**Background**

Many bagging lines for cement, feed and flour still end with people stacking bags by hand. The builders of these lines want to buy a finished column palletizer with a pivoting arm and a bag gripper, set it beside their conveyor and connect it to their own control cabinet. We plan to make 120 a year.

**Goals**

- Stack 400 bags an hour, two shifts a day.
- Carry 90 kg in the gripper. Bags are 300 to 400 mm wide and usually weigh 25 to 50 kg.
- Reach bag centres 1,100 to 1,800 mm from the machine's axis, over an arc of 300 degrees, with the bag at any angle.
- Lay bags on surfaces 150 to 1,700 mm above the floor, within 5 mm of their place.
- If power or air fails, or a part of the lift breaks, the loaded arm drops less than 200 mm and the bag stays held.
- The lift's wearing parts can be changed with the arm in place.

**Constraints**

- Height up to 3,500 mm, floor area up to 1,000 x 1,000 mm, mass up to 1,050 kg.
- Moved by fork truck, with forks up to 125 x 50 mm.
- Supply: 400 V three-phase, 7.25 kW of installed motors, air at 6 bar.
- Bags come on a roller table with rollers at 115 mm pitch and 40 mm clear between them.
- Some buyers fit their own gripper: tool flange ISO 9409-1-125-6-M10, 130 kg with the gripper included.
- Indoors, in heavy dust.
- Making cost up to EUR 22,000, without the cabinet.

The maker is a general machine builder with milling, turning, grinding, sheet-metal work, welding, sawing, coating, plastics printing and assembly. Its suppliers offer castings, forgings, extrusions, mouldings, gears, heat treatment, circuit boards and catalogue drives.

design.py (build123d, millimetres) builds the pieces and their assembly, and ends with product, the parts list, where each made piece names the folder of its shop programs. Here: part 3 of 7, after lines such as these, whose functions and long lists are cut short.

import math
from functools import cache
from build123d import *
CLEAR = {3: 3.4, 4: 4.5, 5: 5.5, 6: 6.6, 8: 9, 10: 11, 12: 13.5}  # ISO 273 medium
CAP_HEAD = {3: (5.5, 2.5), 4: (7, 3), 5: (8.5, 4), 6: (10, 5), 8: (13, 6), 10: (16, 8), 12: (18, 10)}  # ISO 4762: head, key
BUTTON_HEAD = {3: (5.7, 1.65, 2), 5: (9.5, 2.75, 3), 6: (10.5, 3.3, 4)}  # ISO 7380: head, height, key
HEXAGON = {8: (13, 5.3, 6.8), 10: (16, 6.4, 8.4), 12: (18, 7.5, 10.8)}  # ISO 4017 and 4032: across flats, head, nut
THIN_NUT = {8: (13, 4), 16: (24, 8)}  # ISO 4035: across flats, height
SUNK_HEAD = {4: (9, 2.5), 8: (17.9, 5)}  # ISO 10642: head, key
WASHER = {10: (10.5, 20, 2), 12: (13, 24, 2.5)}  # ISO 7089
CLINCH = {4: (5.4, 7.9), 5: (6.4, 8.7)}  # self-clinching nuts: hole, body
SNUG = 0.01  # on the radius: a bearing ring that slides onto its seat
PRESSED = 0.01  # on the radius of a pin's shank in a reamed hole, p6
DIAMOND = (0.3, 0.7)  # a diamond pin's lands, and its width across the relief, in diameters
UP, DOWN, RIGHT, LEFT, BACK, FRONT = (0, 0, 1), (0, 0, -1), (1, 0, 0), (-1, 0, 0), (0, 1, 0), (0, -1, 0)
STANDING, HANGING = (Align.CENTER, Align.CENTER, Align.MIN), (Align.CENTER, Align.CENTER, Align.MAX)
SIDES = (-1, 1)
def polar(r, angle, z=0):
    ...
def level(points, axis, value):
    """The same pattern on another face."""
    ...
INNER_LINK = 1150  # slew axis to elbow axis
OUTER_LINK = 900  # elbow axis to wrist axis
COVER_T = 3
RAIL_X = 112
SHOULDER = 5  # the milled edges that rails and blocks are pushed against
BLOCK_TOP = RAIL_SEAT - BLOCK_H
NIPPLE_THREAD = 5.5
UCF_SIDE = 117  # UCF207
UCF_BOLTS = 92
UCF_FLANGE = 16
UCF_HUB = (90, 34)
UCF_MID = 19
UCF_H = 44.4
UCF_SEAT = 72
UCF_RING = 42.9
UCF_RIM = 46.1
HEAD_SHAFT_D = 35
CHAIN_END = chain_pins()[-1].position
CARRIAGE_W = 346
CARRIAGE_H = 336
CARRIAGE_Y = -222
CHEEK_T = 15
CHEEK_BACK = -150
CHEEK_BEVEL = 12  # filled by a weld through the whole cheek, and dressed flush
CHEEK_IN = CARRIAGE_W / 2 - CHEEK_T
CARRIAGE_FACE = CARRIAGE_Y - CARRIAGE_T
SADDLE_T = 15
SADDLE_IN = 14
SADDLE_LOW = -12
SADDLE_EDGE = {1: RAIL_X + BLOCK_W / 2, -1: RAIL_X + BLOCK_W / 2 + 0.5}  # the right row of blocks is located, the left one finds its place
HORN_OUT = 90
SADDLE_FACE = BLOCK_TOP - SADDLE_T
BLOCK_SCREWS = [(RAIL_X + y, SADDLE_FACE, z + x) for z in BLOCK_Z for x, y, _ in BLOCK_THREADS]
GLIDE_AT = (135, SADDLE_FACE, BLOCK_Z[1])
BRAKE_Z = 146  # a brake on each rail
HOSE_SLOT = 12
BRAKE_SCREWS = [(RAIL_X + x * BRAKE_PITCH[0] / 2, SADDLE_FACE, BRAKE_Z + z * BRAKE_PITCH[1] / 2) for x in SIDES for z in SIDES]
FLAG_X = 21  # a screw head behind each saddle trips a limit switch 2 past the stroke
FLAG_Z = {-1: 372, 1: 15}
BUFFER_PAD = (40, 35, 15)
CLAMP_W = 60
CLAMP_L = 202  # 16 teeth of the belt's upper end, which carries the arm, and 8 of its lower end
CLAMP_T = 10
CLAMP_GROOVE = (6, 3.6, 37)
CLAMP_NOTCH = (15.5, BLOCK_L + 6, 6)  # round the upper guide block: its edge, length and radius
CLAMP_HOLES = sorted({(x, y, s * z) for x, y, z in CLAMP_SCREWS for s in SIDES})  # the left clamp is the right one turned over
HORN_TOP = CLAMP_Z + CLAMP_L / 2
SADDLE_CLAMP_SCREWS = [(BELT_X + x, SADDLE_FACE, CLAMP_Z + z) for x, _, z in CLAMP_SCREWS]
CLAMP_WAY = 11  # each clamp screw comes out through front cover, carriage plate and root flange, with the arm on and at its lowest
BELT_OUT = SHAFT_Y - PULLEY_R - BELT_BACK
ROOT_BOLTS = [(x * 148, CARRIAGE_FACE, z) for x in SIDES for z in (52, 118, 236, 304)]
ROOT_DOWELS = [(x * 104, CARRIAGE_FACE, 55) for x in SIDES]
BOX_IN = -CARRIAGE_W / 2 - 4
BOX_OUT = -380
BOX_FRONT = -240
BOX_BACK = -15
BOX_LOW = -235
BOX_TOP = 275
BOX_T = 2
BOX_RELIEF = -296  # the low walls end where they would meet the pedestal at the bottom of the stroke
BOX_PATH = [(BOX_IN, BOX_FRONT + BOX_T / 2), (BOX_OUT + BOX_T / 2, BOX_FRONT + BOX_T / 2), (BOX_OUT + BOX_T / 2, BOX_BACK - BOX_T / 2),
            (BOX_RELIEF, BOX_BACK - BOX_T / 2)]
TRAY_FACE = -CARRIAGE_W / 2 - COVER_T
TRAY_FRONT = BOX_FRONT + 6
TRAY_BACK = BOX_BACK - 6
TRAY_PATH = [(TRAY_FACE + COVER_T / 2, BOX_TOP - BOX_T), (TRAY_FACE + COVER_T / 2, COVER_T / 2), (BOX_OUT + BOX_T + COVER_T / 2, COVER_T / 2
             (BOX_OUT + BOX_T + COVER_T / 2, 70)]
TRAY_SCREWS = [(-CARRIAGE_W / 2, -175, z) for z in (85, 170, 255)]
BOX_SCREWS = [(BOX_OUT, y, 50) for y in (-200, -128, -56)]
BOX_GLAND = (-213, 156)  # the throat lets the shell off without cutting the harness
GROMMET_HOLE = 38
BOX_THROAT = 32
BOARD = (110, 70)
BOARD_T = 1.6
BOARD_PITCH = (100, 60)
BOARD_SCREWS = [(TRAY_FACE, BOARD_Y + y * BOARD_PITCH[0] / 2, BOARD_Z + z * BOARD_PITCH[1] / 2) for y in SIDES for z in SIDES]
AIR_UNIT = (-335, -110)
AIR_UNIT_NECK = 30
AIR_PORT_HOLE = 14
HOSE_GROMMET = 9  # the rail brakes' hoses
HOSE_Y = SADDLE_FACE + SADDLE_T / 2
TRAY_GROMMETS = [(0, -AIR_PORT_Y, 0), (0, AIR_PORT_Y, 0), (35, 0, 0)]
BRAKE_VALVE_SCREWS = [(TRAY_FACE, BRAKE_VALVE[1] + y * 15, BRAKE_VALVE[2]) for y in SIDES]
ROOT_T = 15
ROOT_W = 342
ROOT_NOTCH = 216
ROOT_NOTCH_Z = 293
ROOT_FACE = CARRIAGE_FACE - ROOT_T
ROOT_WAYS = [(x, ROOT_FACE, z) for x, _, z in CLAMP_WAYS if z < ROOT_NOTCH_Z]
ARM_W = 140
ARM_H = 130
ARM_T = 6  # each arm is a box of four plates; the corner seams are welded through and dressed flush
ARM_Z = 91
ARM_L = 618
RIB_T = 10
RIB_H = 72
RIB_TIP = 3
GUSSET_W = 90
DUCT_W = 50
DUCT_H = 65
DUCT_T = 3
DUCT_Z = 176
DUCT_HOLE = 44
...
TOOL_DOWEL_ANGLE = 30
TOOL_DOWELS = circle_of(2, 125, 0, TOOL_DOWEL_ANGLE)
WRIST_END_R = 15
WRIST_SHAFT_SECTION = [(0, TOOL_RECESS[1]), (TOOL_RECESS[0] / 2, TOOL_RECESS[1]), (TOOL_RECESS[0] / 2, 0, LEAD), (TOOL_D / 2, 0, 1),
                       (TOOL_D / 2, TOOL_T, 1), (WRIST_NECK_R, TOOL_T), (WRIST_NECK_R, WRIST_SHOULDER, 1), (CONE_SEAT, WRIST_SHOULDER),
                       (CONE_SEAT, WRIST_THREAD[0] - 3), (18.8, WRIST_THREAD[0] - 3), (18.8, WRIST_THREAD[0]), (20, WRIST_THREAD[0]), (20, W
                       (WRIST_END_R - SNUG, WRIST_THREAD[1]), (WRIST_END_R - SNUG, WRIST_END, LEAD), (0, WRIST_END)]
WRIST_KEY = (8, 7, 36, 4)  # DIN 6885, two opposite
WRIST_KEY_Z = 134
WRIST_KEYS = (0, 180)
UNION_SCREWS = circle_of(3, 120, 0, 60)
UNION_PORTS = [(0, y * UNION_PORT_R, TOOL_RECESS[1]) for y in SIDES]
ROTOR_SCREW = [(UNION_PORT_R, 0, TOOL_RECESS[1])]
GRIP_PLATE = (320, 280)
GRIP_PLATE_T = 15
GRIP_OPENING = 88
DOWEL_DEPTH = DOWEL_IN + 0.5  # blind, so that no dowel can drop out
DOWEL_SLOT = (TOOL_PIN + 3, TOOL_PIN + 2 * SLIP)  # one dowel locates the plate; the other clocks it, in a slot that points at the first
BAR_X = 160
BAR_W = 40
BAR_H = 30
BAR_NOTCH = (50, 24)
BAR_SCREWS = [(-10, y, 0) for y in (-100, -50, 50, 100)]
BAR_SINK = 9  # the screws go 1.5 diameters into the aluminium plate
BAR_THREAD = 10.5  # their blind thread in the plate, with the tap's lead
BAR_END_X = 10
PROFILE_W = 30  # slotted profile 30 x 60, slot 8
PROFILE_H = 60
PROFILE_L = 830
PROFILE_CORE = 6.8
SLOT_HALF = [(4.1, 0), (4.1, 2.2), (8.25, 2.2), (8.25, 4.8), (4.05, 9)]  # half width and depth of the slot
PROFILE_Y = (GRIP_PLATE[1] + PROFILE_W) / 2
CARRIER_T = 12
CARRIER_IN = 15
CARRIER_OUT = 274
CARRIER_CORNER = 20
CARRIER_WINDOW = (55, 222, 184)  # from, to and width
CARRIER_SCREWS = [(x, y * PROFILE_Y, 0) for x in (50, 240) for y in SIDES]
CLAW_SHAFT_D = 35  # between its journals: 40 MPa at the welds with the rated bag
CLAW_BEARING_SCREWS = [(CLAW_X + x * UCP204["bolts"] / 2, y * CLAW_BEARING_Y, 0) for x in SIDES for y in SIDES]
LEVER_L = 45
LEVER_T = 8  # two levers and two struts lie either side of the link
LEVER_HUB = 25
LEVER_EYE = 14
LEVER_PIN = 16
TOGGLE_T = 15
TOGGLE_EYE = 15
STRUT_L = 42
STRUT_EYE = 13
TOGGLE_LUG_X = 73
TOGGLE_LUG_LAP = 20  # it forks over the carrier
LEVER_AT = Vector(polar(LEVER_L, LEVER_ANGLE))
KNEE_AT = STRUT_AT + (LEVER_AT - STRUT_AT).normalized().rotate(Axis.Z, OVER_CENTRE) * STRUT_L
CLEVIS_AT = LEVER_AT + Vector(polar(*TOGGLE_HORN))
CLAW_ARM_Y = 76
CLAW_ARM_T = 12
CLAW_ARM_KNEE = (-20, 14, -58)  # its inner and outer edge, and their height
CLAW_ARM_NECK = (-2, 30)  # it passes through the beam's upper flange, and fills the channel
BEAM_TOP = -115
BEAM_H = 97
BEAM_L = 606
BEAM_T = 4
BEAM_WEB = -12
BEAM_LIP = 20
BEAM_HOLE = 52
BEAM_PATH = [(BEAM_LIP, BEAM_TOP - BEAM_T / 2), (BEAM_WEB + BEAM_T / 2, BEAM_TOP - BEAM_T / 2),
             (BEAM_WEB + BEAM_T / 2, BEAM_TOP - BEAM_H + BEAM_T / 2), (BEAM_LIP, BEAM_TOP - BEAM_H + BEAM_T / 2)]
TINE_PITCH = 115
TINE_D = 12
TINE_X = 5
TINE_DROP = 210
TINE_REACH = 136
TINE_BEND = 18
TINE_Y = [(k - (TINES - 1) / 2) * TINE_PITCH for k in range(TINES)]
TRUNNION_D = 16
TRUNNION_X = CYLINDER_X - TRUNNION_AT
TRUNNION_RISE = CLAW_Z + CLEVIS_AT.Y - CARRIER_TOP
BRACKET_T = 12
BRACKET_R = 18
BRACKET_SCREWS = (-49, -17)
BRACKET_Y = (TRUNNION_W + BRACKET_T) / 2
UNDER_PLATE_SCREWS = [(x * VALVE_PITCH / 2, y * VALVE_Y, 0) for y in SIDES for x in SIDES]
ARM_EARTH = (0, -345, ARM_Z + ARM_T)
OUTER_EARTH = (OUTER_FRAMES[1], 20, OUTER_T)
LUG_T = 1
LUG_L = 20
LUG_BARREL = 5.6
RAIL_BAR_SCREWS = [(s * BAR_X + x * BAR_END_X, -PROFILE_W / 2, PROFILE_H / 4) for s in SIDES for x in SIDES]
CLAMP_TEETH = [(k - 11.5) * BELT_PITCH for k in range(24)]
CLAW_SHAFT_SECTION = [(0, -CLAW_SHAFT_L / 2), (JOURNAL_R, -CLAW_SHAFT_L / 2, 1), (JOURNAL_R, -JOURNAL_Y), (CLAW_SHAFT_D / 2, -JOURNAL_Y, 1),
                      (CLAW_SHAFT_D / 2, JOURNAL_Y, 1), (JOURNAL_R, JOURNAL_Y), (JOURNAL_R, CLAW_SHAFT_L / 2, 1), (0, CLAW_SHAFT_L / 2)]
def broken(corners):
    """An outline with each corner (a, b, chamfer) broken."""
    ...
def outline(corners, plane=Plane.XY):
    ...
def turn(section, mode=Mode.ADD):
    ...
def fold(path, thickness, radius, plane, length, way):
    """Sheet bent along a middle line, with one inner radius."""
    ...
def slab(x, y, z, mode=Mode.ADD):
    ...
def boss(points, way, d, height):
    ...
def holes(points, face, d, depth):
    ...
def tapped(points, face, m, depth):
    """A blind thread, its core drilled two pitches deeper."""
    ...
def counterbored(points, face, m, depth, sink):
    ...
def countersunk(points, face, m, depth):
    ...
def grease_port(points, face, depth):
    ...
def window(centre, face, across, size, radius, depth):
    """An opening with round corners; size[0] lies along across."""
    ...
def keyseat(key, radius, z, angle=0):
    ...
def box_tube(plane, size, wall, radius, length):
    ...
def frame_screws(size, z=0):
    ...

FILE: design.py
def carriage_cheek(side):
    """It joins a saddle to the carriage plate, round the edge of the front cover."""
    out = side * CARRIAGE_W / 2
    extrude(outline([(side * CHEEK_IN, CARRIAGE_Y), (out, CARRIAGE_Y, CHEEK_BEVEL), (out, CHEEK_BACK), (side * CHEEK_IN, CHEEK_BACK)]),
            CARRIAGE_H, dir=UP)
    holes([(out, HOSE_Y, BRAKE_Z)], (side, 0, 0), HOSE_SLOT, CHEEK_T)


def make_right_cheek():
    with BuildPart() as cheek:
        carriage_cheek(1)
    return cheek.part


def make_left_cheek():
    with BuildPart() as cheek:
        carriage_cheek(-1)
        holes(TRAY_SCREWS, LEFT, 8, CHEEK_T)
    return cheek.part


def saddle(side):
    """The plate on two guide blocks and a rail brake, with a horn for the belt clamp; it is welded to its cheek from both sides."""
    def sided(points):
        return [(side * x, *rest) for x, *rest in points]

    with BuildSketch(Plane.XZ.offset(-SADDLE_FACE)) as view:
        Polygon(*sided([(SADDLE_IN, SADDLE_LOW), (CHEEK_IN, SADDLE_LOW), (CHEEK_IN, CARRIAGE_H), (HORN_OUT, CARRIAGE_H), (HORN_OUT, HORN_TOP),
                        (SADDLE_IN, HORN_TOP)]), align=None)
        fillet(view.vertices().sort_by_distance((side * HORN_OUT, CARRIAGE_H))[0], 8)
        with Locations((side * CHEEK_IN, BRAKE_Z)):
            SlotCenterToCenter(2 * (CHEEK_IN - RAIL_X), HOSE_SLOT, mode=Mode.SUBTRACT)
    extrude(view.sketch, SADDLE_T + SHOULDER, dir=BACK)
    slab((0, side * SADDLE_EDGE[side]), (BLOCK_TOP, BLOCK_TOP + SHOULDER), (SADDLE_LOW, HORN_TOP), Mode.SUBTRACT)
    counterbored(sided(BLOCK_SCREWS + BRAKE_SCREWS), FRONT, 8, SADDLE_T, 8.5)
    counterbored(sided(SADDLE_CLAMP_SCREWS), FRONT, 6, SADDLE_T, 8)
    holes(sided([(FLAG_X, SADDLE_FACE, FLAG_Z[side])]), FRONT, 8, SADDLE_T)
    holes(sided([GLIDE_AT]), FRONT, 6, SADDLE_T)


def make_right_saddle():
    with BuildPart() as plate:
        saddle(1)
    return plate.part


def make_left_saddle():
    with BuildPart() as plate:
        saddle(-1)
    return plate.part


def make_buffer_pad():
    with BuildPart() as pad:
        Box(*BUFFER_PAD, align=STANDING)
        holes([(0, 0, 0)], DOWN, 8, BUFFER_PAD[2])
    return pad.part


def clamp_bar(front, back):
    """One jaw of a belt clamp, cut away round the upper guide block."""
    edge, length, radius = CLAMP_NOTCH
    slab((-CLAMP_W / 2, CLAMP_W / 2), (front, back), (-CLAMP_L / 2, CLAMP_L / 2))
    window((edge + CLAMP_W / 2, front, 0), FRONT, RIGHT, (CLAMP_W, length), radius, back - front)


def make_clamp_block():
    with BuildPart() as block:
        clamp_bar(BLOCK_TOP, BELT_OUT)
        holes(level(CLAMP_HOLES, "y", BLOCK_TOP), FRONT, CLEAR[6], BELT_OUT - BLOCK_TOP)
    return block.part


def make_clamp_plate():
    with BuildPart() as plate:
        clamp_bar(0, CLAMP_T)
        for z in CLAMP_TEETH:  # a groove for each tooth of the belt
            window((0, 0, z), FRONT, RIGHT, (CLAMP_GROOVE[2], CLAMP_GROOVE[0]), 2.5, CLAMP_GROOVE[1])
        holes(CLAMP_HOLES, FRONT, 6, CLAMP_T)
    return plate.part


def make_box_tray():
    with BuildPart() as tray:
        fold(TRAY_PATH, COVER_T, COVER_T, Plane.XZ.offset(-TRAY_BACK), TRAY_BACK - TRAY_FRONT, FRONT)
        holes(TRAY_SCREWS, RIGHT, CLEAR[8], COVER_T)
        holes([(TRAY_FACE, HOSE_Y, BRAKE_Z)], LEFT, HOSE_GROMMET, COVER_T)
        holes(BOARD_SCREWS, LEFT, 3, COVER_T)
        holes(BRAKE_VALVE_SCREWS, LEFT, CLINCH[4][0], COVER_T)
        holes([(*AIR_UNIT, 0)], DOWN, AIR_UNIT_NECK + 0.5, COVER_T)
        holes([(AIR_UNIT[0] + x, AIR_UNIT[1] + y, 0) for x, y, _ in TRAY_GROMMETS], DOWN, AIR_PORT_HOLE, COVER_T)
        holes(BOX_SCREWS, LEFT, CLINCH[5][0], BOX_T + COVER_T)
    return tray.part


def make_box_shell():
    with BuildPart() as shell:
        fold(BOX_PATH, BOX_T, BOX_T, Plane.XY.offset(BOX_LOW), BOX_TOP - BOX_T - BOX_LOW, UP)
        holes([(BOX_GLAND[0], BOX_FRONT, BOX_GLAND[1])], FRONT, GROMMET_HOLE, BOX_T)
        slab((BOX_GLAND[0], BOX_IN), (BOX_FRONT, BOX_FRONT + BOX_T), (BOX_GLAND[1] - BOX_THROAT / 2, BOX_GLAND[1] + BOX_THROAT / 2), Mode.SUBTRACT)
        holes(BOX_SCREWS, LEFT, CLEAR[5], BOX_T)
    return shell.part


def make_box_back():
    with BuildPart() as back:
        slab((BOX_RELIEF, BOX_IN), (BOX_BACK - BOX_T, BOX_BACK), (0, BOX_TOP - BOX_T))
    return back.part


def make_box_top():
    with BuildPart() as top:
        with BuildSketch(Plane.XY.offset(BOX_TOP - BOX_T)) as plan:
            Polygon((BOX_OUT, BOX_FRONT), (-CARRIAGE_W / 2 - 0.5, BOX_FRONT), (-CARRIAGE_W / 2 - 0.5, BOX_BACK), (BOX_OUT, BOX_BACK), align=None)
            fillet(plan.vertices(), 2 * BOX_T)
        extrude(amount=BOX_T)
    return top.part


def make_io_board():
    with BuildPart() as board:
        with BuildSketch():
            RectangleRounded(*BOARD, 3)
            with GridLocations(*BOARD_PITCH, 2, 2):
                Circle(1.6, mode=Mode.SUBTRACT)
        extrude(amount=BOARD_T)
    return board.part


# ================================================================ inner arm
def make_root_flange():
    half, notch = ROOT_W / 2, ROOT_NOTCH / 2
    with BuildPart() as flange:
        with BuildSketch(Plane.XZ.offset(-CARRIAGE_FACE)) as view:
            Polygon((-half, 0), (half, 0), (half, CARRIAGE_H), (notch, CARRIAGE_H), (notch, ROOT_NOTCH_Z), (-notch, ROOT_NOTCH_Z),
                    (-notch, CARRIAGE_H), (-half, CARRIAGE_H), align=None)
            fillet(view.vertices(), 3)
        extrude(amount=ROOT_T, dir=FRONT)
        holes(ROOT_BOLTS, BACK, CLEAR[12], ROOT_T)
        holes(ROOT_DOWELS, BACK, 10, ROOT_T)
        holes(ROOT_WAYS, FRONT, CLAMP_WAY, ROOT_T)
    return flange.part


def inner_deck(z):
    slab((-ARM_W / 2, ARM_W / 2), (ROOT_FACE - ARM_L, ROOT_FACE), (z, z + ARM_T))


def make_inner_top():
    top = ARM_Z + ARM_H
    with BuildPart() as plate:
        inner_deck(top - ARM_T)
        window((0, ROOT_FRAME_Y, top), UP, RIGHT, ROOT_OPENING, 8, ARM_T)
        holes([(x, ROOT_FRAME_Y + y, top) for x, y, _ in frame_screws(ROOT_FRAME)], UP, 4, ARM_T)
    return plate.part


def make_inner_floor():
    with BuildPart() as plate:
        inner_deck(ARM_Z)
        holes([ARM_EARTH], UP, 6, ARM_T)
    return plate.part


def inner_side(side):
    slab((side * ARM_W / 2, side * (ARM_W / 2 - ARM_T)), (ROOT_FACE - ARM_L, ROOT_FACE), (ARM_Z + ARM_T, ARM_Z + ARM_H - ARM_T))


def make_inner_left():
    with BuildPart() as plate:
        inner_side(-1)
        holes([(-ARM_W / 2, ARM_GLAND_Y, BOX_GLAND[1])], LEFT, GROMMET_HOLE, ARM_T)
    return plate.part


def make_inner_right():
    with BuildPart() as plate:
        inner_side(1)
        holes([(ARM_W / 2, CHAIN_END.Y, DUCT_Z)], RIGHT, DUCT_HOLE, ARM_T)
        holes([SIDE_PLUG], RIGHT, SIDE_PLUG_HOLE, ARM_T)  # for the wire that draws the harness in
    return plate.part


def neck_deck(z):
    """Its origin lies on the elbow's axis."""
    slab((-ARM_W / 2, ARM_W / 2), (0, NECK_END), (z, z + ARM_T))
    holes([(0, 0, z)], DOWN, 2 * HOUSING_R, ARM_T)


def make_neck_top():
    with BuildPart() as plate:
        neck_deck(ARM_H - ARM_T)
        window((0, INNER_LINK + NECK_FRAME_Y, ARM_H), UP, RIGHT, FRAME_OPENING, 8, ARM_T)
        holes([(x, INNER_LINK + NECK_FRAME_Y + y, ARM_H) for x, y, _ in frame_screws(FRAME)], UP, 4, ARM_T)
        holes([(x, y, ARM_H) for x, y in NECK_GROMMETS], UP, NECK_GROMMET_HOLE, ARM_T)
    return plate.part


def make_neck_floor():
    with BuildPart() as plate:
        neck_deck(0)
    return plate.part


def make_neck_side():
    with BuildPart() as plate:
        slab((0, ARM_T), (NECK_START, NECK_END), (ARM_T, ARM_H - ARM_T))
    return plate.part


def make_stop_plate():
    with BuildPart() as plate:
        with BuildSketch():
            RectangleRounded(*STOP_PLATE[:2], 10)
        extrude(amount=-STOP_PLATE[2])
    return plate.part


def make_elbow_stop():
    with BuildPart() as post:
        Box(ELBOW_STOP[0], ELBOW_STOP[0], ELBOW_STOP[1], align=HANGING)
    return post.part


def make_rib():
    with BuildPart() as rib:
        extrude(outline([(0, 0), (ARM_L, 0), (ARM_L, RIB_TIP), (0, RIB_H)]), RIB_T)
    return rib.part


def make_gusset():
    with BuildPart() as gusset:
        extrude(outline([(0, 0), (ARM_L, 0), (ARM_L, RIB_TIP), (0, GUSSET_W)]), RIB_T)
    return gusset.part

def make_chain_duct():
    with BuildPart() as duct:
        box_tube(Plane((ARM_W / 2, 0, 0), BACK, RIGHT), (DUCT_W, DUCT_H), DUCT_T, DUCT_T + 1, DUCT_END - ARM_W / 2)
        holes([(DUCT_SCREW_X, 0, -DUCT_H / 2)], DOWN, CLEAR[5], DUCT_T)
        holes([DUCT_HOSE], BACK, HOSE_GROMMET, DUCT_T)
        holes([DUCT_WAY], FRONT, CLAMP_WAY, DUCT_W)
    return duct.part


def window_lid(size):
    with BuildSketch() as plan:
        RectangleRounded(*size, 2)
    extrude(plan.sketch, FRAME_T)
    countersunk(frame_screws(size, FRAME_T), UP, 4, FRAME_T)


def make_arm_lid():
    with BuildPart() as lid:
        window_lid(FRAME)
    return lid.part


def make_root_lid():
    with BuildPart() as lid:
        window_lid(ROOT_FRAME)
    return lid.part


# ================================================================ elbow
def make_upper_housing():
    with BuildPart() as housing:
        turn(UPPER_SECTION)
        tapped(level(RIM_SCREWS, "z", UPPER_H), UP, 8, 18)
        holes(level(RIM_DOWEL, "z", UPPER_H), UP, 6, 12)
        with Locations(*level(RIM_DOWEL, "z", UPPER_H - 12)):
            Cone(0.2, 2.9, 1.7, align=HANGING, mode=Mode.SUBTRACT)
        tapped(RETAINER_SCREWS, DOWN, 8, 15)
        holes(UPPER_TOOLING, DOWN, TOOLING_D, UPPER_H)
        holes([(0, HOUSING_R, UPPER_WINDOW_Z)], BACK, WINDOW_D, HOUSING_R / 2)
        grease_port(ROLLER_FILL, polar(1, ROLLER_FILL_ANGLE), HOUSING_R / 2)
    return housing.part


def make_retainer():
    with BuildPart() as ring:
        turn(RETAINER_SECTION)
        countersunk(RETAINER_SCREWS, DOWN, 8, RETAINER_T)
    return ring.part


def make_crank():
    """The hollow pivot of the elbow: a broad post carries the torque past the harness, and its top closes the reducer's grease space."""
    with BuildPart() as crank:
        turn(CRANK_SECTION)
        for face, across in ((RIGHT, BACK), (BACK, RIGHT)):
            window(Vector(face) * CRANK_R + Vector(across) * (POST_FLANK - CRANK_R) + Vector(UP) * sum(CRANK_WINDOW) / 2, face, across,
                   (2 * CRANK_R, CRANK_WINDOW[1] - CRANK_WINDOW[0]), POST_ROOT, 2 * CRANK_R)
        counterbored(level(CRANK_SCREWS, "z", CRANK_WINDOW[1]), DOWN, 10, CRANK_TOP - CRANK_WINDOW[1], 10.5)
        holes(level(CRANK_DOWEL, "z", CRANK_TOP), UP, 8, 11)
        tapped(level(CRANK_PIVOT_SCREWS, "z", -PIVOT_TAIL), DOWN, 10, 18)
        holes(level(CRANK_PIVOT_DOWEL, "z", -PIVOT_TAIL), DOWN, 8, 11)
        holes(DRAIN, DOWN, 12, CRANK_TOP + CRANK_SPIGOT - CRANK_WINDOW[1])
    return crank.part


def make_pivot_liner():
    with BuildPart() as liner:
        turn(LINER_SECTION)
    return liner.part


def make_lower_housing():
    with BuildPart() as housing:
        turn(LOWER_SECTION)
        holes(level(PIVOT_SCREWS, "z", LOWER_ROOF), DOWN, CLEAR[10], ELBOW_GAP + LOWER_H - PIVOT_TAIL - LOWER_ROOF)
        holes(level(PIVOT_DOWEL, "z", LOWER_ROOF), DOWN, 8, ELBOW_GAP + LOWER_H - PIVOT_TAIL - LOWER_ROOF)
        tapped(LID_SCREWS, DOWN, 5, 10)
        holes(level(LOWER_TOOLING, "z", LOWER_H), UP, TOOLING_D, LOWER_H - LOWER_ROOF)
        holes([(HOUSING_R, 0, LOWER_WINDOW_Z)], RIGHT, WINDOW_D, HOUSING_R / 2)
    return housing.part


def make_elbow_lid():
    with BuildPart() as lid:
        Cylinder(HOUSING_R - 0.5, COVER_T, align=HANGING)
        holes(LID_SCREWS, UP, CLEAR[5], COVER_T)
    return lid.part


def make_elbow_flange():
    with BuildPart() as flange:
        turn(ADAPTER_SECTION)
        holes(RIM_SCREWS, DOWN, CLEAR[8], ADAPTER_T)
        holes(RIM_DOWEL, DOWN, 6, ADAPTER_T)
        counterbored(level(REDUCER_SCREWS, "z", ADAPTER_T), UP, 8, ADAPTER_T + ADAPTER_DROP, 8.5)
        tapped(level(TIE_SCREWS, "z", ADAPTER_T), UP, 6, 12)
        holes(FILL_PORT, polar(1, FILL_ANGLE), 6, FILL_DEPTHS[0])
        holes(FILL_PORT, polar(1, FILL_ANGLE), FILL_D, FILL_DEPTHS[1])
        holes(FILL_INLET, DOWN, FILL_D, FILL_DEPTHS[2])
    return flange.part


def elbow_plugs():
    return [Rot(0, 0, ELBOW_PLUG_ANGLE) * Location(Plane((MOTOR_FLAT, y, ELBOW_PLUG_Z), DOWN, RIGHT)) for y in ELBOW_PLUG_Y]


def make_elbow_motor_housing():
    with BuildPart() as housing:
        turn(MOTOR_SECTION)
        with BuildSketch():
            RegularPolygon(MOTOR_R, MOTOR_SIDES)
            with PolarLocations(MOTOR_R, MOTOR_SIDES):
                Rectangle(2 * MOTOR_FLUTE[1], MOTOR_FLUTE[0], mode=Mode.SUBTRACT)
        extrude(amount=MOTOR_H, mode=Mode.INTERSECT)
        holes(TIE_SCREWS, DOWN, TIE_HOLE, MOTOR_H)
        for at, plug in zip(elbow_plugs(), ELBOW_PLUGS):
            holes([at.position], polar(1, ELBOW_PLUG_ANGLE), plug["thread"], MOTOR_R / 2)
    return housing.part


def make_elbow_shield():
    with BuildPart() as shield:
        turn(SHIELD_SECTION)
        counterbored(level(TIE_SCREWS, "z", SHIELD_T), UP, 6, SHIELD_T, 5)
        holes(level(CAP_SCREWS + HOLDING_BRAKE_SCREWS, "z", SHIELD_FLOOR), UP, 4, SHIELD_FLOOR + 5)
        holes([polar(LEAD_HOLE_R, ELBOW_PLUG_ANGLE + s * 9, SHIELD_FLOOR) for s in SIDES], UP, LEAD_HOLE, SHIELD_FLOOR + 5)
    return shield.part


def make_elbow_cap():
    with BuildPart() as cap:
        turn(ELBOW_CAP_SECTION)
        holes(CAP_SCREWS, DOWN, CLEAR[4], CAP_FLANGE_T)
    return cap.part


def make_elbow_rotor_shaft():
    with BuildPart() as shaft:
        turn(ELBOW_SHAFT_SECTION)
        keyseat(ELBOW_KEY, 9.5, ELBOW_KEY_Z)
        keyseat(BRAKE_KEY, 6, BRAKE_KEY_Z)
        tapped([(0, 0, ELBOW_SHAFT_SECTION[0][1])], DOWN, 6, 14)
    return shaft.part


# ================================================================ outer arm and wrist
def outer_deck(z):
    """Its origin lies on the elbow's axis."""
    slab((0, OUTER_LINK - NOSE_BACK), (-ARM_W / 2, ARM_W / 2), (z, z + OUTER_T))
    holes([(0, 0, z)], DOWN, 2 * HOUSING_R, OUTER_T)


def make_outer_top():
    with BuildPart() as plate:
        outer_deck(OUTER_H - OUTER_T)
        for x in OUTER_FRAMES:
            window((x, 0, OUTER_H), UP, BACK, FRAME_OPENING, 8, OUTER_T)
            holes([(x + y, 0, OUTER_H) for _, y, _ in frame_screws(FRAME)], UP, 4, OUTER_T)
    return plate.part


def make_outer_floor():
    with BuildPart() as plate:
        outer_deck(0)
        holes([OUTER_EARTH], UP, 6, OUTER_T)
    return plate.part


def outer_side(side):
    slab((OUTER_START, OUTER_LINK - NOSE_BACK), (side * ARM_W / 2, side * (ARM_W / 2 - OUTER_T)), (OUTER_T, OUTER_H - OUTER_T))
    window((sum(RECESS) / 2, side * ARM_W / 2, RECESS_Z), (0, side, 0), RIGHT, (RECESS[1] - RECESS[0], RECESS_H), RECESS_R, OUTER_T)


def make_outer_left():
    with BuildPart() as plate:
        outer_side(1)
    return plate.part


def make_outer_right():
    with BuildPart() as plate:
        outer_side(-1)
        holes([(HOSE_TUBE_X, -ARM_W / 2, HOSE_HOLE_Z)], FRONT, HOSE_HOLE, OUTER_T)
    return plate.part


def make_arm_web():
    """The floor of a recess, welded on behind the side plate."""
    with BuildPart() as web:
        with BuildSketch():
            RectangleRounded(RECESS[1] - RECESS[0] + 2 * WEB_LAP, RECESS_H + 2 * WEB_LAP, 4)
        extrude(amount=WEB_T)
    return web.part


def make_web_rib():
    with BuildPart() as rib:
        Box(*WEB_RIB, align=STANDING)
    return rib.part


def make_hose_tube():
    with BuildPart() as tube:
        Cylinder(HOSE_TUBE_D / 2, HOSE_TUBE_L, align=STANDING)
        holes([(0, 0, 0)], DOWN, HOSE_TUBE_D - 2 * HOSE_TUBE_T, HOSE_TUBE_L)
        holes([(0, HOSE_TUBE_D / 2, HOSE_HOLE_Z)], BACK, HOSE_HOLE, HOSE_TUBE_D / 2)
    return tube.part


def make_wrist_housing():
    with BuildPart() as housing:
        Cylinder(ARM_W / 2, OUTER_H, align=STANDING)
        slab((-NOSE_BACK, 0), (-ARM_W / 2, ARM_W / 2), (0, OUTER_H))
        holes([(0, 0, 0)], DOWN, WRIST_BORE, OUTER_H)
        holes([(0, 0, OUTER_H)], UP, 2 * CHAMBER_R, OUTER_H - CHAMBER_Z)
        window(polar(LOBE_R, WRIST_LEADS, OUTER_H), UP, polar(1, WRIST_LEADS), LOBE, 10, OUTER_H - CHAMBER_Z)
        holes([(0, 0, CHAMBER_Z)], UP, *WRIST_ORING_SEAT)
        grease_port(WRIST_FILL + WRIST_RELIEF, FRONT, ARM_W / 2)
        holes([(0, 0, z) for z in RING_GROOVE_Z], UP, RING_GROOVE, RING_GROOVE_W)
        holes([(-NOSE_BACK, 0, PASSAGE_Z)], LEFT, PASSAGE_D, NOSE_BACK / 2)
        tapped(level(WRIST_RING_SCREWS, "z", OUTER_H), UP, 6, 11)
        tapped(UNION_SCREWS, DOWN, 5, 12)
    return housing.part


def wrist_lead_holes(z):
    return [(Rot(0, 0, WRIST_LEADS) * Pos(WRIST_LEAD_R, s * WRIST_LEAD_SPREAD, z)).position for s in SIDES]


def make_wrist_ring():
    with BuildPart() as ring:
        turn(WRIST_RING_SECTION)
        holes(WRIST_RING_SCREWS, DOWN, CLEAR[6], WRIST_RING_T)
        holes(level(WRIST_GEAR_SCREWS, "z", WRIST_RING_T), UP, CLEAR[5], WRIST_RING_T + 4)
        holes(wrist_lead_holes(0), DOWN, 10, WRIST_RING_T)
    return ring.part


def wrist_plugs():
    return [Rot(0, 0, WRIST_LEADS + s * WRIST_PLUG_SPREAD) * Location(Plane((WRIST_MOTOR_R, 0, WRIST_PLUG_Z), DOWN, RIGHT)) for s in SIDES]


def make_wrist_motor_housing():
    with BuildPart() as housing:
        turn(WRIST_MOTOR_SECTION)
        holes(WRIST_MOTOR_SCREWS, DOWN, CLEAR[4], WRIST_FLANGE_T)
        tapped(level(WRIST_CAP_SCREWS, "z", WRIST_MOTOR_H), UP, 3, 7)
        for at in wrist_plugs():
            holes([at.position], Plane(at).z_dir, M12_PLUG["thread"], WRIST_MOTOR_R / 2)
    return housing.part


def make_wrist_shield():
    with BuildPart() as shield:
        turn(WRIST_SHIELD_SECTION)
        holes(WRIST_CAP_SCREWS, DOWN, CLEAR[3], WRIST_SHIELD_T)
        holes(level(ENCODER_SCREWS, "z", WRIST_SHIELD_T), UP, 3, WRIST_SHIELD_T + 7)
        holes([polar(29, WRIST_LEADS + WRIST_PLUG_SPREAD, WRIST_SHIELD_T)], UP, 6.6, WRIST_SHIELD_T + 7)
    return shield.part


def make_wrist_cap():
    with BuildPart() as cap:
        turn(WRIST_CAP_SECTION)
        holes(WRIST_CAP_SCREWS, DOWN, CLEAR[3], WRIST_CAP_H)
    return cap.part


def make_wrist_rotor_shaft():
    with BuildPart() as shaft:
        turn(WRIST_ROTOR_SECTION)
    return shaft.part


def make_wrist_shaft():
    with BuildPart() as shaft:
        turn(WRIST_SHAFT_SECTION)
        for angle in WRIST_KEYS:
            keyseat(WRIST_KEY, WRIST_END_R, WRIST_KEY_Z, angle)
        holes(TOOL_SCREWS, DOWN, 10, TOOL_T)
        holes(TOOL_DOWELS, DOWN, TOOL_PIN, TOOL_T)
        countersunk(ROTOR_SCREW, DOWN, 4, TOOL_T - TOOL_RECESS[1])
        holes(UNION_PORTS, DOWN, 11, TOOL_T - TOOL_RECESS[1])
    return shaft.part


# ================================================================ gripper
def make_gripper_plate():
    with BuildPart() as plate:
        with BuildSketch():
            Rectangle(*GRIP_PLATE)
            Circle(GRIP_OPENING / 2, mode=Mode.SUBTRACT)
        extrude(amount=-GRIP_PLATE_T)
        holes(TOOL_SCREWS, UP, CLEAR[10], GRIP_PLATE_T)
        holes(TOOL_DOWELS[:1], UP, TOOL_PIN, DOWEL_DEPTH)
        with BuildSketch(), Locations(TOOL_DOWELS[1]):
            SlotOverall(*DOWEL_SLOT, rotation=TOOL_DOWEL_ANGLE)
        extrude(amount=-DOWEL_DEPTH, mode=Mode.SUBTRACT)
        tapped([(s * (BAR_X + x), y, -GRIP_PLATE_T) for s in SIDES for x, y, _ in BAR_SCREWS], DOWN, 6, BAR_THREAD)
        tapped(level(UNDER_PLATE_SCREWS, "z", -GRIP_PLATE_T), DOWN, 4, 8)
    return plate.part


def make_cross_bar():
    half = GRIP_PLATE[1] / 2
    with BuildPart() as bar:
        slab((-BAR_W / 2, BAR_W / 2), (-half, half), (0, BAR_H))
        slab((-BAR_W / 2, BAR_W / 2), (-BAR_NOTCH[0] / 2, BAR_NOTCH[0] / 2), (0, BAR_NOTCH[1]), Mode.SUBTRACT)
        counterbored(BAR_SCREWS, DOWN, 6, BAR_H, BAR_SINK)
        for side in SIDES:
            tapped([(s * BAR_END_X, side * half, BAR_H / 2) for s in SIDES], (0, side, 0), 6, 18)
    return bar.part


def profile_section():
    slot = [(w, -d) for w, d in SLOT_HALF] + [(-w, -d) for w, d in SLOT_HALF[::-1]]
    mouths = [Location((0, s * PROFILE_H / 2), 90 - 90 * s) for s in SIDES] + [Location((s * PROFILE_W / 2, z * PROFILE_H / 4), -90 * s)
        for s in SIDES for z in SIDES]
    with BuildSketch() as section:
        RectangleRounded(PROFILE_W, PROFILE_H, 2)
        with Locations(*mouths):
            Polygon(*slot[::-1], align=None, mode=Mode.SUBTRACT)
        with GridLocations(0, PROFILE_H / 2, 1, 2):
            Circle(PROFILE_CORE / 2, mode=Mode.SUBTRACT)
        Polygon((-12.5, -4.2), (-7.5, -4.2), (-3, -8.7), (3, -8.7), (7.5, -4.2), (12.5, -4.2), (12.5, 4.2), (7.5, 4.2), (3, 8.7), (-3, 8.7),
                (-7.5, 4.2), (-12.5, 4.2), align=None, mode=Mode.SUBTRACT)
    return section.sketch


def make_gripper_rail():
    with BuildPart() as rail:
        extrude(Plane.YZ * profile_section(), PROFILE_L / 2, both=True)
        counterbored(RAIL_BAR_SCREWS, FRONT, 6, PROFILE_W, 9.5)
    return rail.part


def make_carrier():
    half, (inner, outer, width) = PROFILE_Y + PROFILE_W / 2, CARRIER_WINDOW
    with BuildPart() as carrier:
        with BuildSketch() as plan:
            Polygon(*broken([(CARRIER_IN, -half, CARRIER_CORNER), (CARRIER_OUT, -half), (CARRIER_OUT, half), (CARRIER_IN, half, CARRIER_CORNER)]), align=None)
            fillet(plan.vertices(), 4)
        extrude(amount=-CARRIER_T)
        window(((inner + outer) / 2, 0, 0), UP, RIGHT, (outer - inner, width), 12, CARRIER_T)
        holes(CARRIER_SCREWS + [(TRUNNION_X + x, s * BRACKET_Y, 0) for x in BRACKET_SCREWS for s in SIDES], UP, CLEAR[6], CARRIER_T)
        holes(CLAW_BEARING_SCREWS, UP, 10, CARRIER_T)
    return carrier.part


def make_toggle_lug():
    """Its origin lies on the struts' pin."""
    edge = CARRIER_WINDOW[0] - TOGGLE_LUG_X
    with BuildPart() as lug:
        with BuildSketch():
            Circle(TOGGLE_EYE)
            Rectangle(TOGGLE_LUG_LAP - edge, 2 * TOGGLE_EYE, align=(Align.MAX, Align.CENTER))
            with Locations((edge, 0)):
                Rectangle(TOGGLE_LUG_LAP, CARRIER_T + 0.3, align=(Align.MAX, Align.CENTER), mode=Mode.SUBTRACT)
            Circle(LEVER_PIN / 2 + 1, mode=Mode.SUBTRACT)
        extrude(amount=TOGGLE_T / 2, both=True)
    return lug.part


def make_toggle_strut():
    with BuildPart() as strut:
        with BuildSketch():
            SlotCenterPoint((STRUT_L / 2, 0), (0, 0), 2 * STRUT_EYE)
            with Locations((0, 0), (STRUT_L, 0)):
                Circle(LEVER_PIN / 2, mode=Mode.SUBTRACT)
        extrude(amount=LEVER_T / 2, both=True)
    return strut.part


def make_toggle_link():
    """Its origin lies on the claw's shaft."""
    with BuildPart() as link:
        with BuildSketch() as view:
            for end in (KNEE_AT, CLEVIS_AT):
                SlotCenterPoint((LEVER_AT + end) / 2, end, 2 * TOGGLE_EYE)
            fillet(view.vertices().sort_by_distance((KNEE_AT + CLEVIS_AT) / 2)[0], 6)
            with Locations(KNEE_AT, LEVER_AT, CLEVIS_AT):
                Circle(LEVER_PIN / 2 + 1, mode=Mode.SUBTRACT)
        extrude(amount=TOGGLE_T / 2, both=True)
    return link.part


def make_trunnion_bracket():
    heel, toe = BRACKET_SCREWS[0] - 9, BRACKET_SCREWS[1] + 9
    with BuildPart() as bracket:
        with BuildSketch(Plane.XZ):
            Circle(BRACKET_R)
            Polygon((heel, -TRUNNION_RISE), (toe, -TRUNNION_RISE), polar(BRACKET_R, -40)[:2], polar(BRACKET_R, 120)[:2], (heel, 20 - TRUNNION_RISE),
                    align=None)
            Circle(TRUNNION_D / 2 + 1, mode=Mode.SUBTRACT)
        extrude(amount=BRACKET_T / 2, both=True)
        tapped([(x, 0, -TRUNNION_RISE) for x in BRACKET_SCREWS], DOWN, 6, 12)
    return bracket.part


def make_claw_shaft():
    with BuildPart() as shaft:
        turn(CLAW_SHAFT_SECTION)
    return shaft.part


def make_claw_lever():
    flank = math.degrees(math.acos((LEVER_HUB - LEVER_EYE) / LEVER_L))
    (a, b, _), (c, d, _) = polar(LEVER_HUB, flank), polar(LEVER_EYE, flank)
    with BuildPart() as lever:
        with BuildSketch():
            Circle(LEVER_HUB)
            with Locations((LEVER_L, 0)):
                Circle(LEVER_EYE)
            Polygon((a, -b), (LEVER_L + c, -d), (LEVER_L + c, d), (a, b), align=None)
        extrude(amount=LEVER_T / 2, both=True)
        holes([(0, 0, LEVER_T / 2)], UP, CLAW_SHAFT_D + 0.4, LEVER_T)
        holes([(LEVER_L, 0, LEVER_T / 2)], UP, LEVER_PIN, LEVER_T)
    return lever.part


def make_claw_arm():
    (inner, outer, knee), (near, far) = CLAW_ARM_KNEE, CLAW_ARM_NECK
    web, high, low = BEAM_WEB + BEAM_T, BEAM_TOP - BEAM_T, BEAM_TOP - BEAM_H + BEAM_T
    with BuildPart() as arm:
        with BuildSketch(Plane.XZ) as view:
            Polygon(*broken([(-LEVER_HUB + 1, 0), (inner, knee), (near, BEAM_TOP), (near, high), (web, high, BEAM_T), (web, low, BEAM_T), (BEAM_LIP, low),
                             (far, BEAM_TOP), (outer, knee), (LEVER_HUB - 1, 0)]), align=None)
            fillet(view.vertices().filter_by_position(Axis.Y, knee - 1, knee + 1), 60)
            Circle(LEVER_HUB + 1)
            Circle(CLAW_SHAFT_D / 2 + 0.2, mode=Mode.SUBTRACT)
        extrude(amount=CLAW_ARM_T / 2, both=True)
    return arm.part


def make_claw_beam():
    with BuildPart() as beam:
        fold(BEAM_PATH, BEAM_T, BEAM_T, Plane.XZ.offset(BEAM_L / 2), BEAM_L, BACK)
        holes([(BEAM_WEB, y + TINE_PITCH / 2, BEAM_TOP - BEAM_H / 2) for y in TINE_Y[:-1]], LEFT, BEAM_HOLE, BEAM_T)
        holes([(TINE_X, y, BEAM_TOP) for y in TINE_Y], UP, TINE_D + 0.3, BEAM_H)
        for y in (-CLAW_ARM_Y, CLAW_ARM_Y):
            slab((CLAW_ARM_NECK[0], BEAM_LIP), (y - CLAW_ARM_T / 2 - 0.2, y + CLAW_ARM_T / 2 + 0.2), (BEAM_TOP - BEAM_T, BEAM_TOP), Mode.SUBTRACT)
    return beam.part


def make_tine():
    with BuildPart() as tine:
        with BuildLine(Plane.XZ) as path:
            FilletPolyline((0, 0), (0, -TINE_DROP), (-TINE_REACH, -TINE_DROP), radius=TINE_BEND)
        with BuildSketch():
            Circle(TINE_D / 2)
        sweep(path=path.line)
        chamfer([edge for end in tine.faces().filter_by(GeomType.PLANE) for edge in end.edges()], 1.5)
    return tine.part


# ================================================================ standard parts
def ring(inner, outer, low, high, mode=Mode.ADD):
    turn([(inner, low), (outer, low), (outer, high), (inner, high)], mode)

def hexagon(across, low, high, mode=Mode.ADD):
    with BuildSketch(Plane.XY.offset(low)) as sketch:
        RegularPolygon(across / 2, 6, major_radius=False)
    extrude(sketch.sketch, high - low, mode=mode)


def shank(m, length):
    return [(0, -length), (m / 2, -length, min(0.6, m / 10)), (m / 2, 0)]


def keyway(key, radius, low, high):
    slab((0, radius + key[1] - key[3] + 0.2), (-key[0] / 2, key[0] / 2), (low, high), Mode.SUBTRACT)


def make_turned(section):
    with BuildPart() as part:
        turn(section)
    return part.part


def make_ring(inner, outer, height):
    with BuildPart() as part:
        ring(inner / 2, outer / 2, 0, height)
    return part.part


def make_cap_screw(m, length):
    head, key = CAP_HEAD[m]
    with BuildPart() as screw:
        turn(shank(m, length) + [(head / 2, 0), (head / 2, m, m / 12), (0, m)])
        hexagon(key, 0.45 * m, m, Mode.SUBTRACT)
    return screw.part


def make_button_screw(m, length):
    head, height, key = BUTTON_HEAD[m]
    with BuildPart() as screw:
        with BuildSketch(Plane.XZ):
            with BuildLine():
                Polyline((0.65 * key, height), (0, height), (0, 0), (head / 2, 0), (head / 2, 0.15 * height))
                RadiusArc((head / 2, 0.15 * height), (0.65 * key, height), -head / 2)
            make_face()
        revolve(axis=Axis.Z)
        turn(shank(m, length) + [(0, 0)])
        hexagon(key, 0.35 * height, height, Mode.SUBTRACT)
    return screw.part


def make_sunk_screw(m, length):
    head, key = SUNK_HEAD[m]
    with BuildPart() as screw:
        turn(shank(m, length)[:2] + [(m / 2, (m - head) / 2), (head / 2, 0), (0, 0)])
        hexagon(key, -0.4 * m, 0, Mode.SUBTRACT)
    return screw.part


def make_flange_bolt(length):
    """DIN 6921, M10."""
    with BuildPart() as bolt:
        turn(shank(10, length) + [(11.15, 0), (11.15, 1.5), (7.4, 3.1), (0, 3.1)])
        hexagon(15, 0, 9.2)
    return bolt.part


def make_hex_bolt(m, length):
    with BuildPart() as bolt:
        turn(shank(m, length) + [(0, 0)])
        hexagon(HEXAGON[m][0], 0, HEXAGON[m][1])
    return bolt.part


def make_nut(m, across, height):
    with BuildPart() as nut:
        hexagon(across, 0, height)
        holes([(0, 0, 0)], DOWN, m, height)
    return nut.part


@cache
def make_standard(size):
    """A fastener by its order name."""
    norm, numbers = size.split()
    d, length = ([float(n) for n in numbers.lstrip("M").split("x")] + [0])[:2]
    if norm == "ISO4032":
        return make_nut(d, HEXAGON[d][0], HEXAGON[d][2])
    if norm == "ISO4035":
        return make_nut(d, *THIN_NUT[d])
    if norm == "ISO7089":
        return make_ring(*WASHER[d])
    if norm == "CLINCH":
        return make_turned([(d / 2, -0.9), (CLINCH[d][0] / 2, -0.9), (CLINCH[d][0] / 2, 0), (CLINCH[d][1] / 2, 0), (CLINCH[d][1] / 2, 2), (d / 2, 2)])
    if norm == "INSERT":
        return make_turned([(d / 2, -length), (d / 2 + 0.5, -length), (d / 2 + 0.5, 0), (d / 2, 0)])
    if norm == "ISO2338":
        return make_turned([(0, 0), (d / 2, 0, d / 10), (d / 2, length, d / 10), (0, length)])
    return {"ISO4762": make_cap_screw, "ISO7380": make_button_screw, "ISO10642": make_sunk_screw, "ISO4017": make_hex_bolt}[norm](d, length)


def make_diamond_pin(d, length):
    """Its round half lies below z = 0; the other half bears only on two lands, which look along y."""
    half, (land, waist) = length / 2, (part * d / 2 for part in DIAMOND)
    crest = math.sqrt((d / 2) ** 2 - land**2)
    flank = [(land, d), (land, crest), (waist, 0), (land, -crest), (land, -d), (d, -d), (d, d)]
    with BuildPart() as pin:
        turn([(0, -half), (d / 2 + PRESSED, -half, d / 10), (d / 2 + PRESSED, -0.5), (d / 2 - SNUG, -0.5), (d / 2 - SNUG, half, d / 10), (0, half)])
        for side in SIDES:
            extrude(outline([(side * x, side * y) for x, y in flank], Plane.XY.offset(-0.5)), length, dir=UP, mode=Mode.SUBTRACT)
    return pin.part


def make_key(key, radius, z):
    with BuildPart() as part:
        with BuildSketch(Plane((radius - key[3], 0, z), UP, RIGHT)):
            SlotOverall(key[2], key[0])
        extrude(amount=key[1])
    return part.part


def make_circlip(groove, width, thickness):
    """An open ring that reaches from its groove by width: outward on a shaft, inward (negative) in a bore."""
    eyes = [polar(groove / 2 + 0.7 * width, s * 11) for s in SIDES]
    with BuildPart() as clip:
        ring(*sorted((groove / 2, groove / 2 + width)), 0, thickness)
        boss(eyes, UP, 1.3 * abs(width), thickness)
        holes(eyes, DOWN, 2.5, thickness)
        slab((0, groove), (-1.5, 1.5), (0, thickness), Mode.SUBTRACT)
    return clip.part


def make_standoff(m, across, length, stud):
    with BuildPart() as post:
        hexagon(across, 0, length)
        turn(shank(m, stud) + [(0, 0)])
        holes([(0, 0, length)], UP, m, 2.2 * m)
    return post.part


def make_buffer(d, height, m, stud):
    return make_turned(shank(m, stud) + [(d / 2, 0), (d / 2, height, 1.5), (0, height)])


def make_pad(size):
    with BuildPart() as pad:
        Box(*size, align=STANDING)
    return pad.part


def make_lid_seal(size, opening):
    """A flat gasket, as it lies squeezed under its lid."""
    with BuildPart() as seal:
        with BuildSketch():
            RectangleRounded(*size, 2)
            RectangleRounded(*opening, 8, mode=Mode.SUBTRACT)
        extrude(amount=LID_SEAL_T)
        holes(frame_screws(size, LID_SEAL_T), UP, CLEAR[4], LID_SEAL_T)
    return seal.part


def make_hole_cap(hole):
    rim = hole / 2
    return make_turned([(0, -1), (rim - 1.2, -1), (rim - 1.2, -3.8), (rim - 0.3, -3.8), (rim + 0.2, -2), (rim - 0.1, -1.8), (rim - 0.1, 0), (0, 0)])


def make_nipple(size):
    """An angled head looks along +x."""
    head, out = Plane.XY.offset(size["rise"]).rotated((0, size["lean"], 0)), size["out"]
    with BuildPart() as nipple:
        turn(shank(6, NIPPLE_THREAD) + [(0, 0)])
        with BuildSketch():
            RegularPolygon(size["across"] / 2, 6, major_radius=False, rotation=30)
        extrude(amount=size["body"])
        revolve(outline([(0, 0), (3, 0), (3, out), (2.45, out + 1.4), (2.45, out + 2.8), (3.25, out + 3.8), (3.25, out + 4.9), (1.6, out + 7.5),
                         (0, out + 7.5)], Plane(head.origin, head.x_dir, FRONT)), Axis(head.origin, head.z_dir))
        with Locations(head.offset(out + 7.5)):
            Cylinder(1, 1, mode=Mode.SUBTRACT)
            with Locations((0, 0, -0.9)):
                Sphere(0.9)
        holes([(0, 0, -NIPPLE_THREAD)], DOWN, 2.5, NIPPLE_THREAD + size["rise"])
    return nipple.part


def make_drain_plug():
    collar, height, thread = DRAIN_PLUG
    with BuildPart() as plug:
        turn(shank(12, thread) + [(collar / 2, 0), (collar / 2, height, 0.5), (0, height)])
        hexagon(6, height - 7, height, Mode.SUBTRACT)
    return plug.part


def make_cable_entry(hole, depth, lines):
    """A slit rubber plug that grips each line; its flange lies on z = 0."""
    with BuildPart() as entry:
        turn([(0, -depth), (hole / 2 + 0.3, -depth, 1), (hole / 2 + 0.3, 0), (hole / 2 + 2, 0), (hole / 2 + 2, 3, 1), (0, 3)])
        for x, y, d in lines:
            holes([(x, y, 3)], UP, d, depth + 3)
    return entry.part


def make_slit_bush(hole, length, lines):
    """A slit rubber bush that grips each line."""
    rim = hole / 2 + 0.3
    with BuildPart() as entry:
        turn([(0, 0), (rim, 0, 1), (rim, length, 1), (0, length)])
        for x, y, d in lines:
            holes([(x, y, 0)], DOWN, d, length)
    return entry.part


def make_lug():
    with BuildPart() as lug:
        ring(3.2, 6, 0, LUG_T)
        slab((4, 13), (-2.4, 2.4), (0, LUG_T))
        boss([(12, 0, LUG_BARREL / 2)], RIGHT, LUG_BARREL - 0.1, LUG_L - 12)
    return lug.part


def make_wave_washer(size):
    outer, inner, strip, height = size
    wave = (height - strip) / 2
    with BuildPart() as washer:
        rims = [Edge.make_spline([polar(d / 2, a, wave + wave * math.cos(math.radians(3 * a))) for a in range(0, 360, 10)], periodic=True)
                for d in (inner, outer)]
        extrude(Face.make_surface_from_curves(*rims), strip, dir=UP)
    return washer.part


def make_grommet(hole, bore, panel):
    lip = 1.12 * hole / 2
    return make_turned([(bore / 2, -panel - 2), (lip, -panel - 2, 0.8), (lip, -panel), (hole / 2, -panel), (hole / 2, 0), (hole / 2 + 2.5, 0),
                        (hole / 2 + 2.5, 2, 1.2), (bore / 2, 2)])


def make_lip_seal(bore, outer, width):
    inner, rim = bore / 2, outer / 2
    return make_turned([(inner + 1.2, 0), (rim, 0, 0.4), (rim, width, 0.4), (rim - 1.6, width), (rim - 1.6, 1.6), (inner + 2.8, 1.6),
                        (inner + 2.8, width - 1), (inner + 1, width - 1), (inner, 0.65 * width), (inner + 1.2, 2)])


def make_o_ring(inner, cord=ORING_CORD):
    with BuildPart() as seal:
        Torus((inner + cord) / 2, cord / 2)
    return seal.part


def make_relief_valve():
    with BuildPart() as valve:
        turn(shank(6, NIPPLE_THREAD) + [(3, 7, 0.5), (0, 7)])
        hexagon(8, 0, 5)
        holes([(0, 0, -NIPPLE_THREAD)], DOWN, 2.5, NIPPLE_THREAD + 5)
    return valve.part


def raceway(radius, width):
    return [(radius, 0.3 * width), (radius - 0.1 * width, 0.4 * width), (radius - 0.1 * width, 0.6 * width), (radius, 0.7 * width)]


def make_ball_inner(bearing):
    bore, outer, width = bearing
    shoulder = bore / 2 + 0.16 * (outer - bore)
    return make_turned([(bore / 2, 0), (shoulder, 0), *raceway(shoulder, width), (shoulder, width), (bore / 2, width)])


def make_ball_outer(bearing):
    """The outer ring with the seals and the room that the balls take."""
    bore, outer, width = bearing
    seal, shoulder = bore / 2 + 0.16 * (outer - bore) + 0.05, outer / 2 - 0.16 * (outer - bore)
    return make_turned([(seal, 0.3), (shoulder, 0.3), (shoulder, 0), (outer / 2, 0, 0.3), (outer / 2, width, 0.3), (shoulder, width),
                        (shoulder, width - 0.3), (seal, width - 0.3), *raceway(seal, width)[::-1]])


def make_roller_ring(seat, race):
    """One ring of the crossed roller bearing, with its half of the room that the rollers take; the outer one has the grease ways."""
    lip, (width, depth, hole) = ROLLER_PITCH + 0.05 * (1 if seat > race else -1), ROLLER_GROOVE
    with BuildPart() as bearing:
        turn([(seat, 0, 0.6), (race, 0), (race, 4), (lip, 6), (lip, ROLLER_W - 6), (race, ROLLER_W - 4), (race, ROLLER_W), (seat, ROLLER_W, 0.6)])
        if seat > race:
            ring(seat - depth, seat, (ROLLER_W - width) / 2, (ROLLER_W + width) / 2, Mode.SUBTRACT)
            holes([(seat, 0, ROLLER_W / 2)], RIGHT, hole, 2 * seat)
    return bearing.part


def make_taper_cup():
    return make_turned([(28.2, 0), (TAPER[1] / 2, 0, 0.8), (TAPER[1] / 2, TAPER[3]), (31.8, TAPER[3])])


def make_taper_cone():
    return make_turned([(TAPER[0] / 2, 0), (23, 0), (23, 1.5), (28.5, 1.5), (32.1, 16), (26.5, 17), (26.5, TAPER[2]), (TAPER[0] / 2, TAPER[2], 1)])


def make_locknut():
    with BuildPart() as nut:
        turn([(20, 0), (25, 0), (29, 2.3), (29, 9), (20, 9)])
        with PolarLocations(29, 4):
            Box(5, 6, 20, mode=Mode.SUBTRACT)
    return nut.part


def make_pillow_block(unit):
    hub = unit["top"] - unit["height"]
    with BuildPart() as housing:
        with BuildSketch():
            RectangleRounded(unit["length"], unit["width"], 10)
            with GridLocations(unit["bolts"], 0, 2, 1):
                SlotOverall(18, 13, mode=Mode.SUBTRACT)
        extrude(amount=unit["foot"])
        with BuildSketch(Plane.XZ):
            with Locations((0, unit["height"])):
                Circle(hub)
            Rectangle(2 * hub, unit["height"], align=(Align.CENTER, Align.MIN))
        extrude(amount=unit["body"] / 2, both=True)
        for side in SIDES:
            holes([(0, side * unit["body"] / 2, unit["height"])], (0, side, 0), unit["seat"] - 4, 4.5)
        holes([(0, unit["body"] / 2, unit["height"])], BACK, unit["rim"] + 0.1, unit["body"])
    return housing.part


def make_pillow_ring(unit):
    with BuildPart() as inner:
        boss([(0, unit["short"], unit["height"])], FRONT, unit["rim"], unit["ring"])
        holes([(0, unit["short"], unit["height"])], BACK, unit["bore"], unit["ring"])
    return inner.part


def make_flange_unit():
    with BuildPart() as housing:
        with BuildSketch():
            RectangleRounded(UCF_SIDE, UCF_SIDE, 12)
            with GridLocations(UCF_BOLTS, UCF_BOLTS, 2, 2):
                Circle(7, mode=Mode.SUBTRACT)
        extrude(amount=UCF_FLANGE)
        ring(0, UCF_HUB[0] / 2, 0, UCF_HUB[1])
        turn([(0, 0), (UCF_SEAT / 2, 0), (UCF_SEAT / 2, UCF_MID - 10), (UCF_RIM / 2 + 0.05, UCF_MID - 10), (UCF_RIM / 2 + 0.05, UCF_MID + 10),
              (UCF_SEAT / 2, UCF_MID + 10), (UCF_SEAT / 2, UCF_H), (0, UCF_H)], Mode.SUBTRACT)
    return housing.part


def make_flange_unit_ring():
    with BuildPart() as inner:
        ring(HEAD_SHAFT_D / 2, UCF_RIM / 2, UCF_H - UCF_RING, UCF_H)
    return inner.part
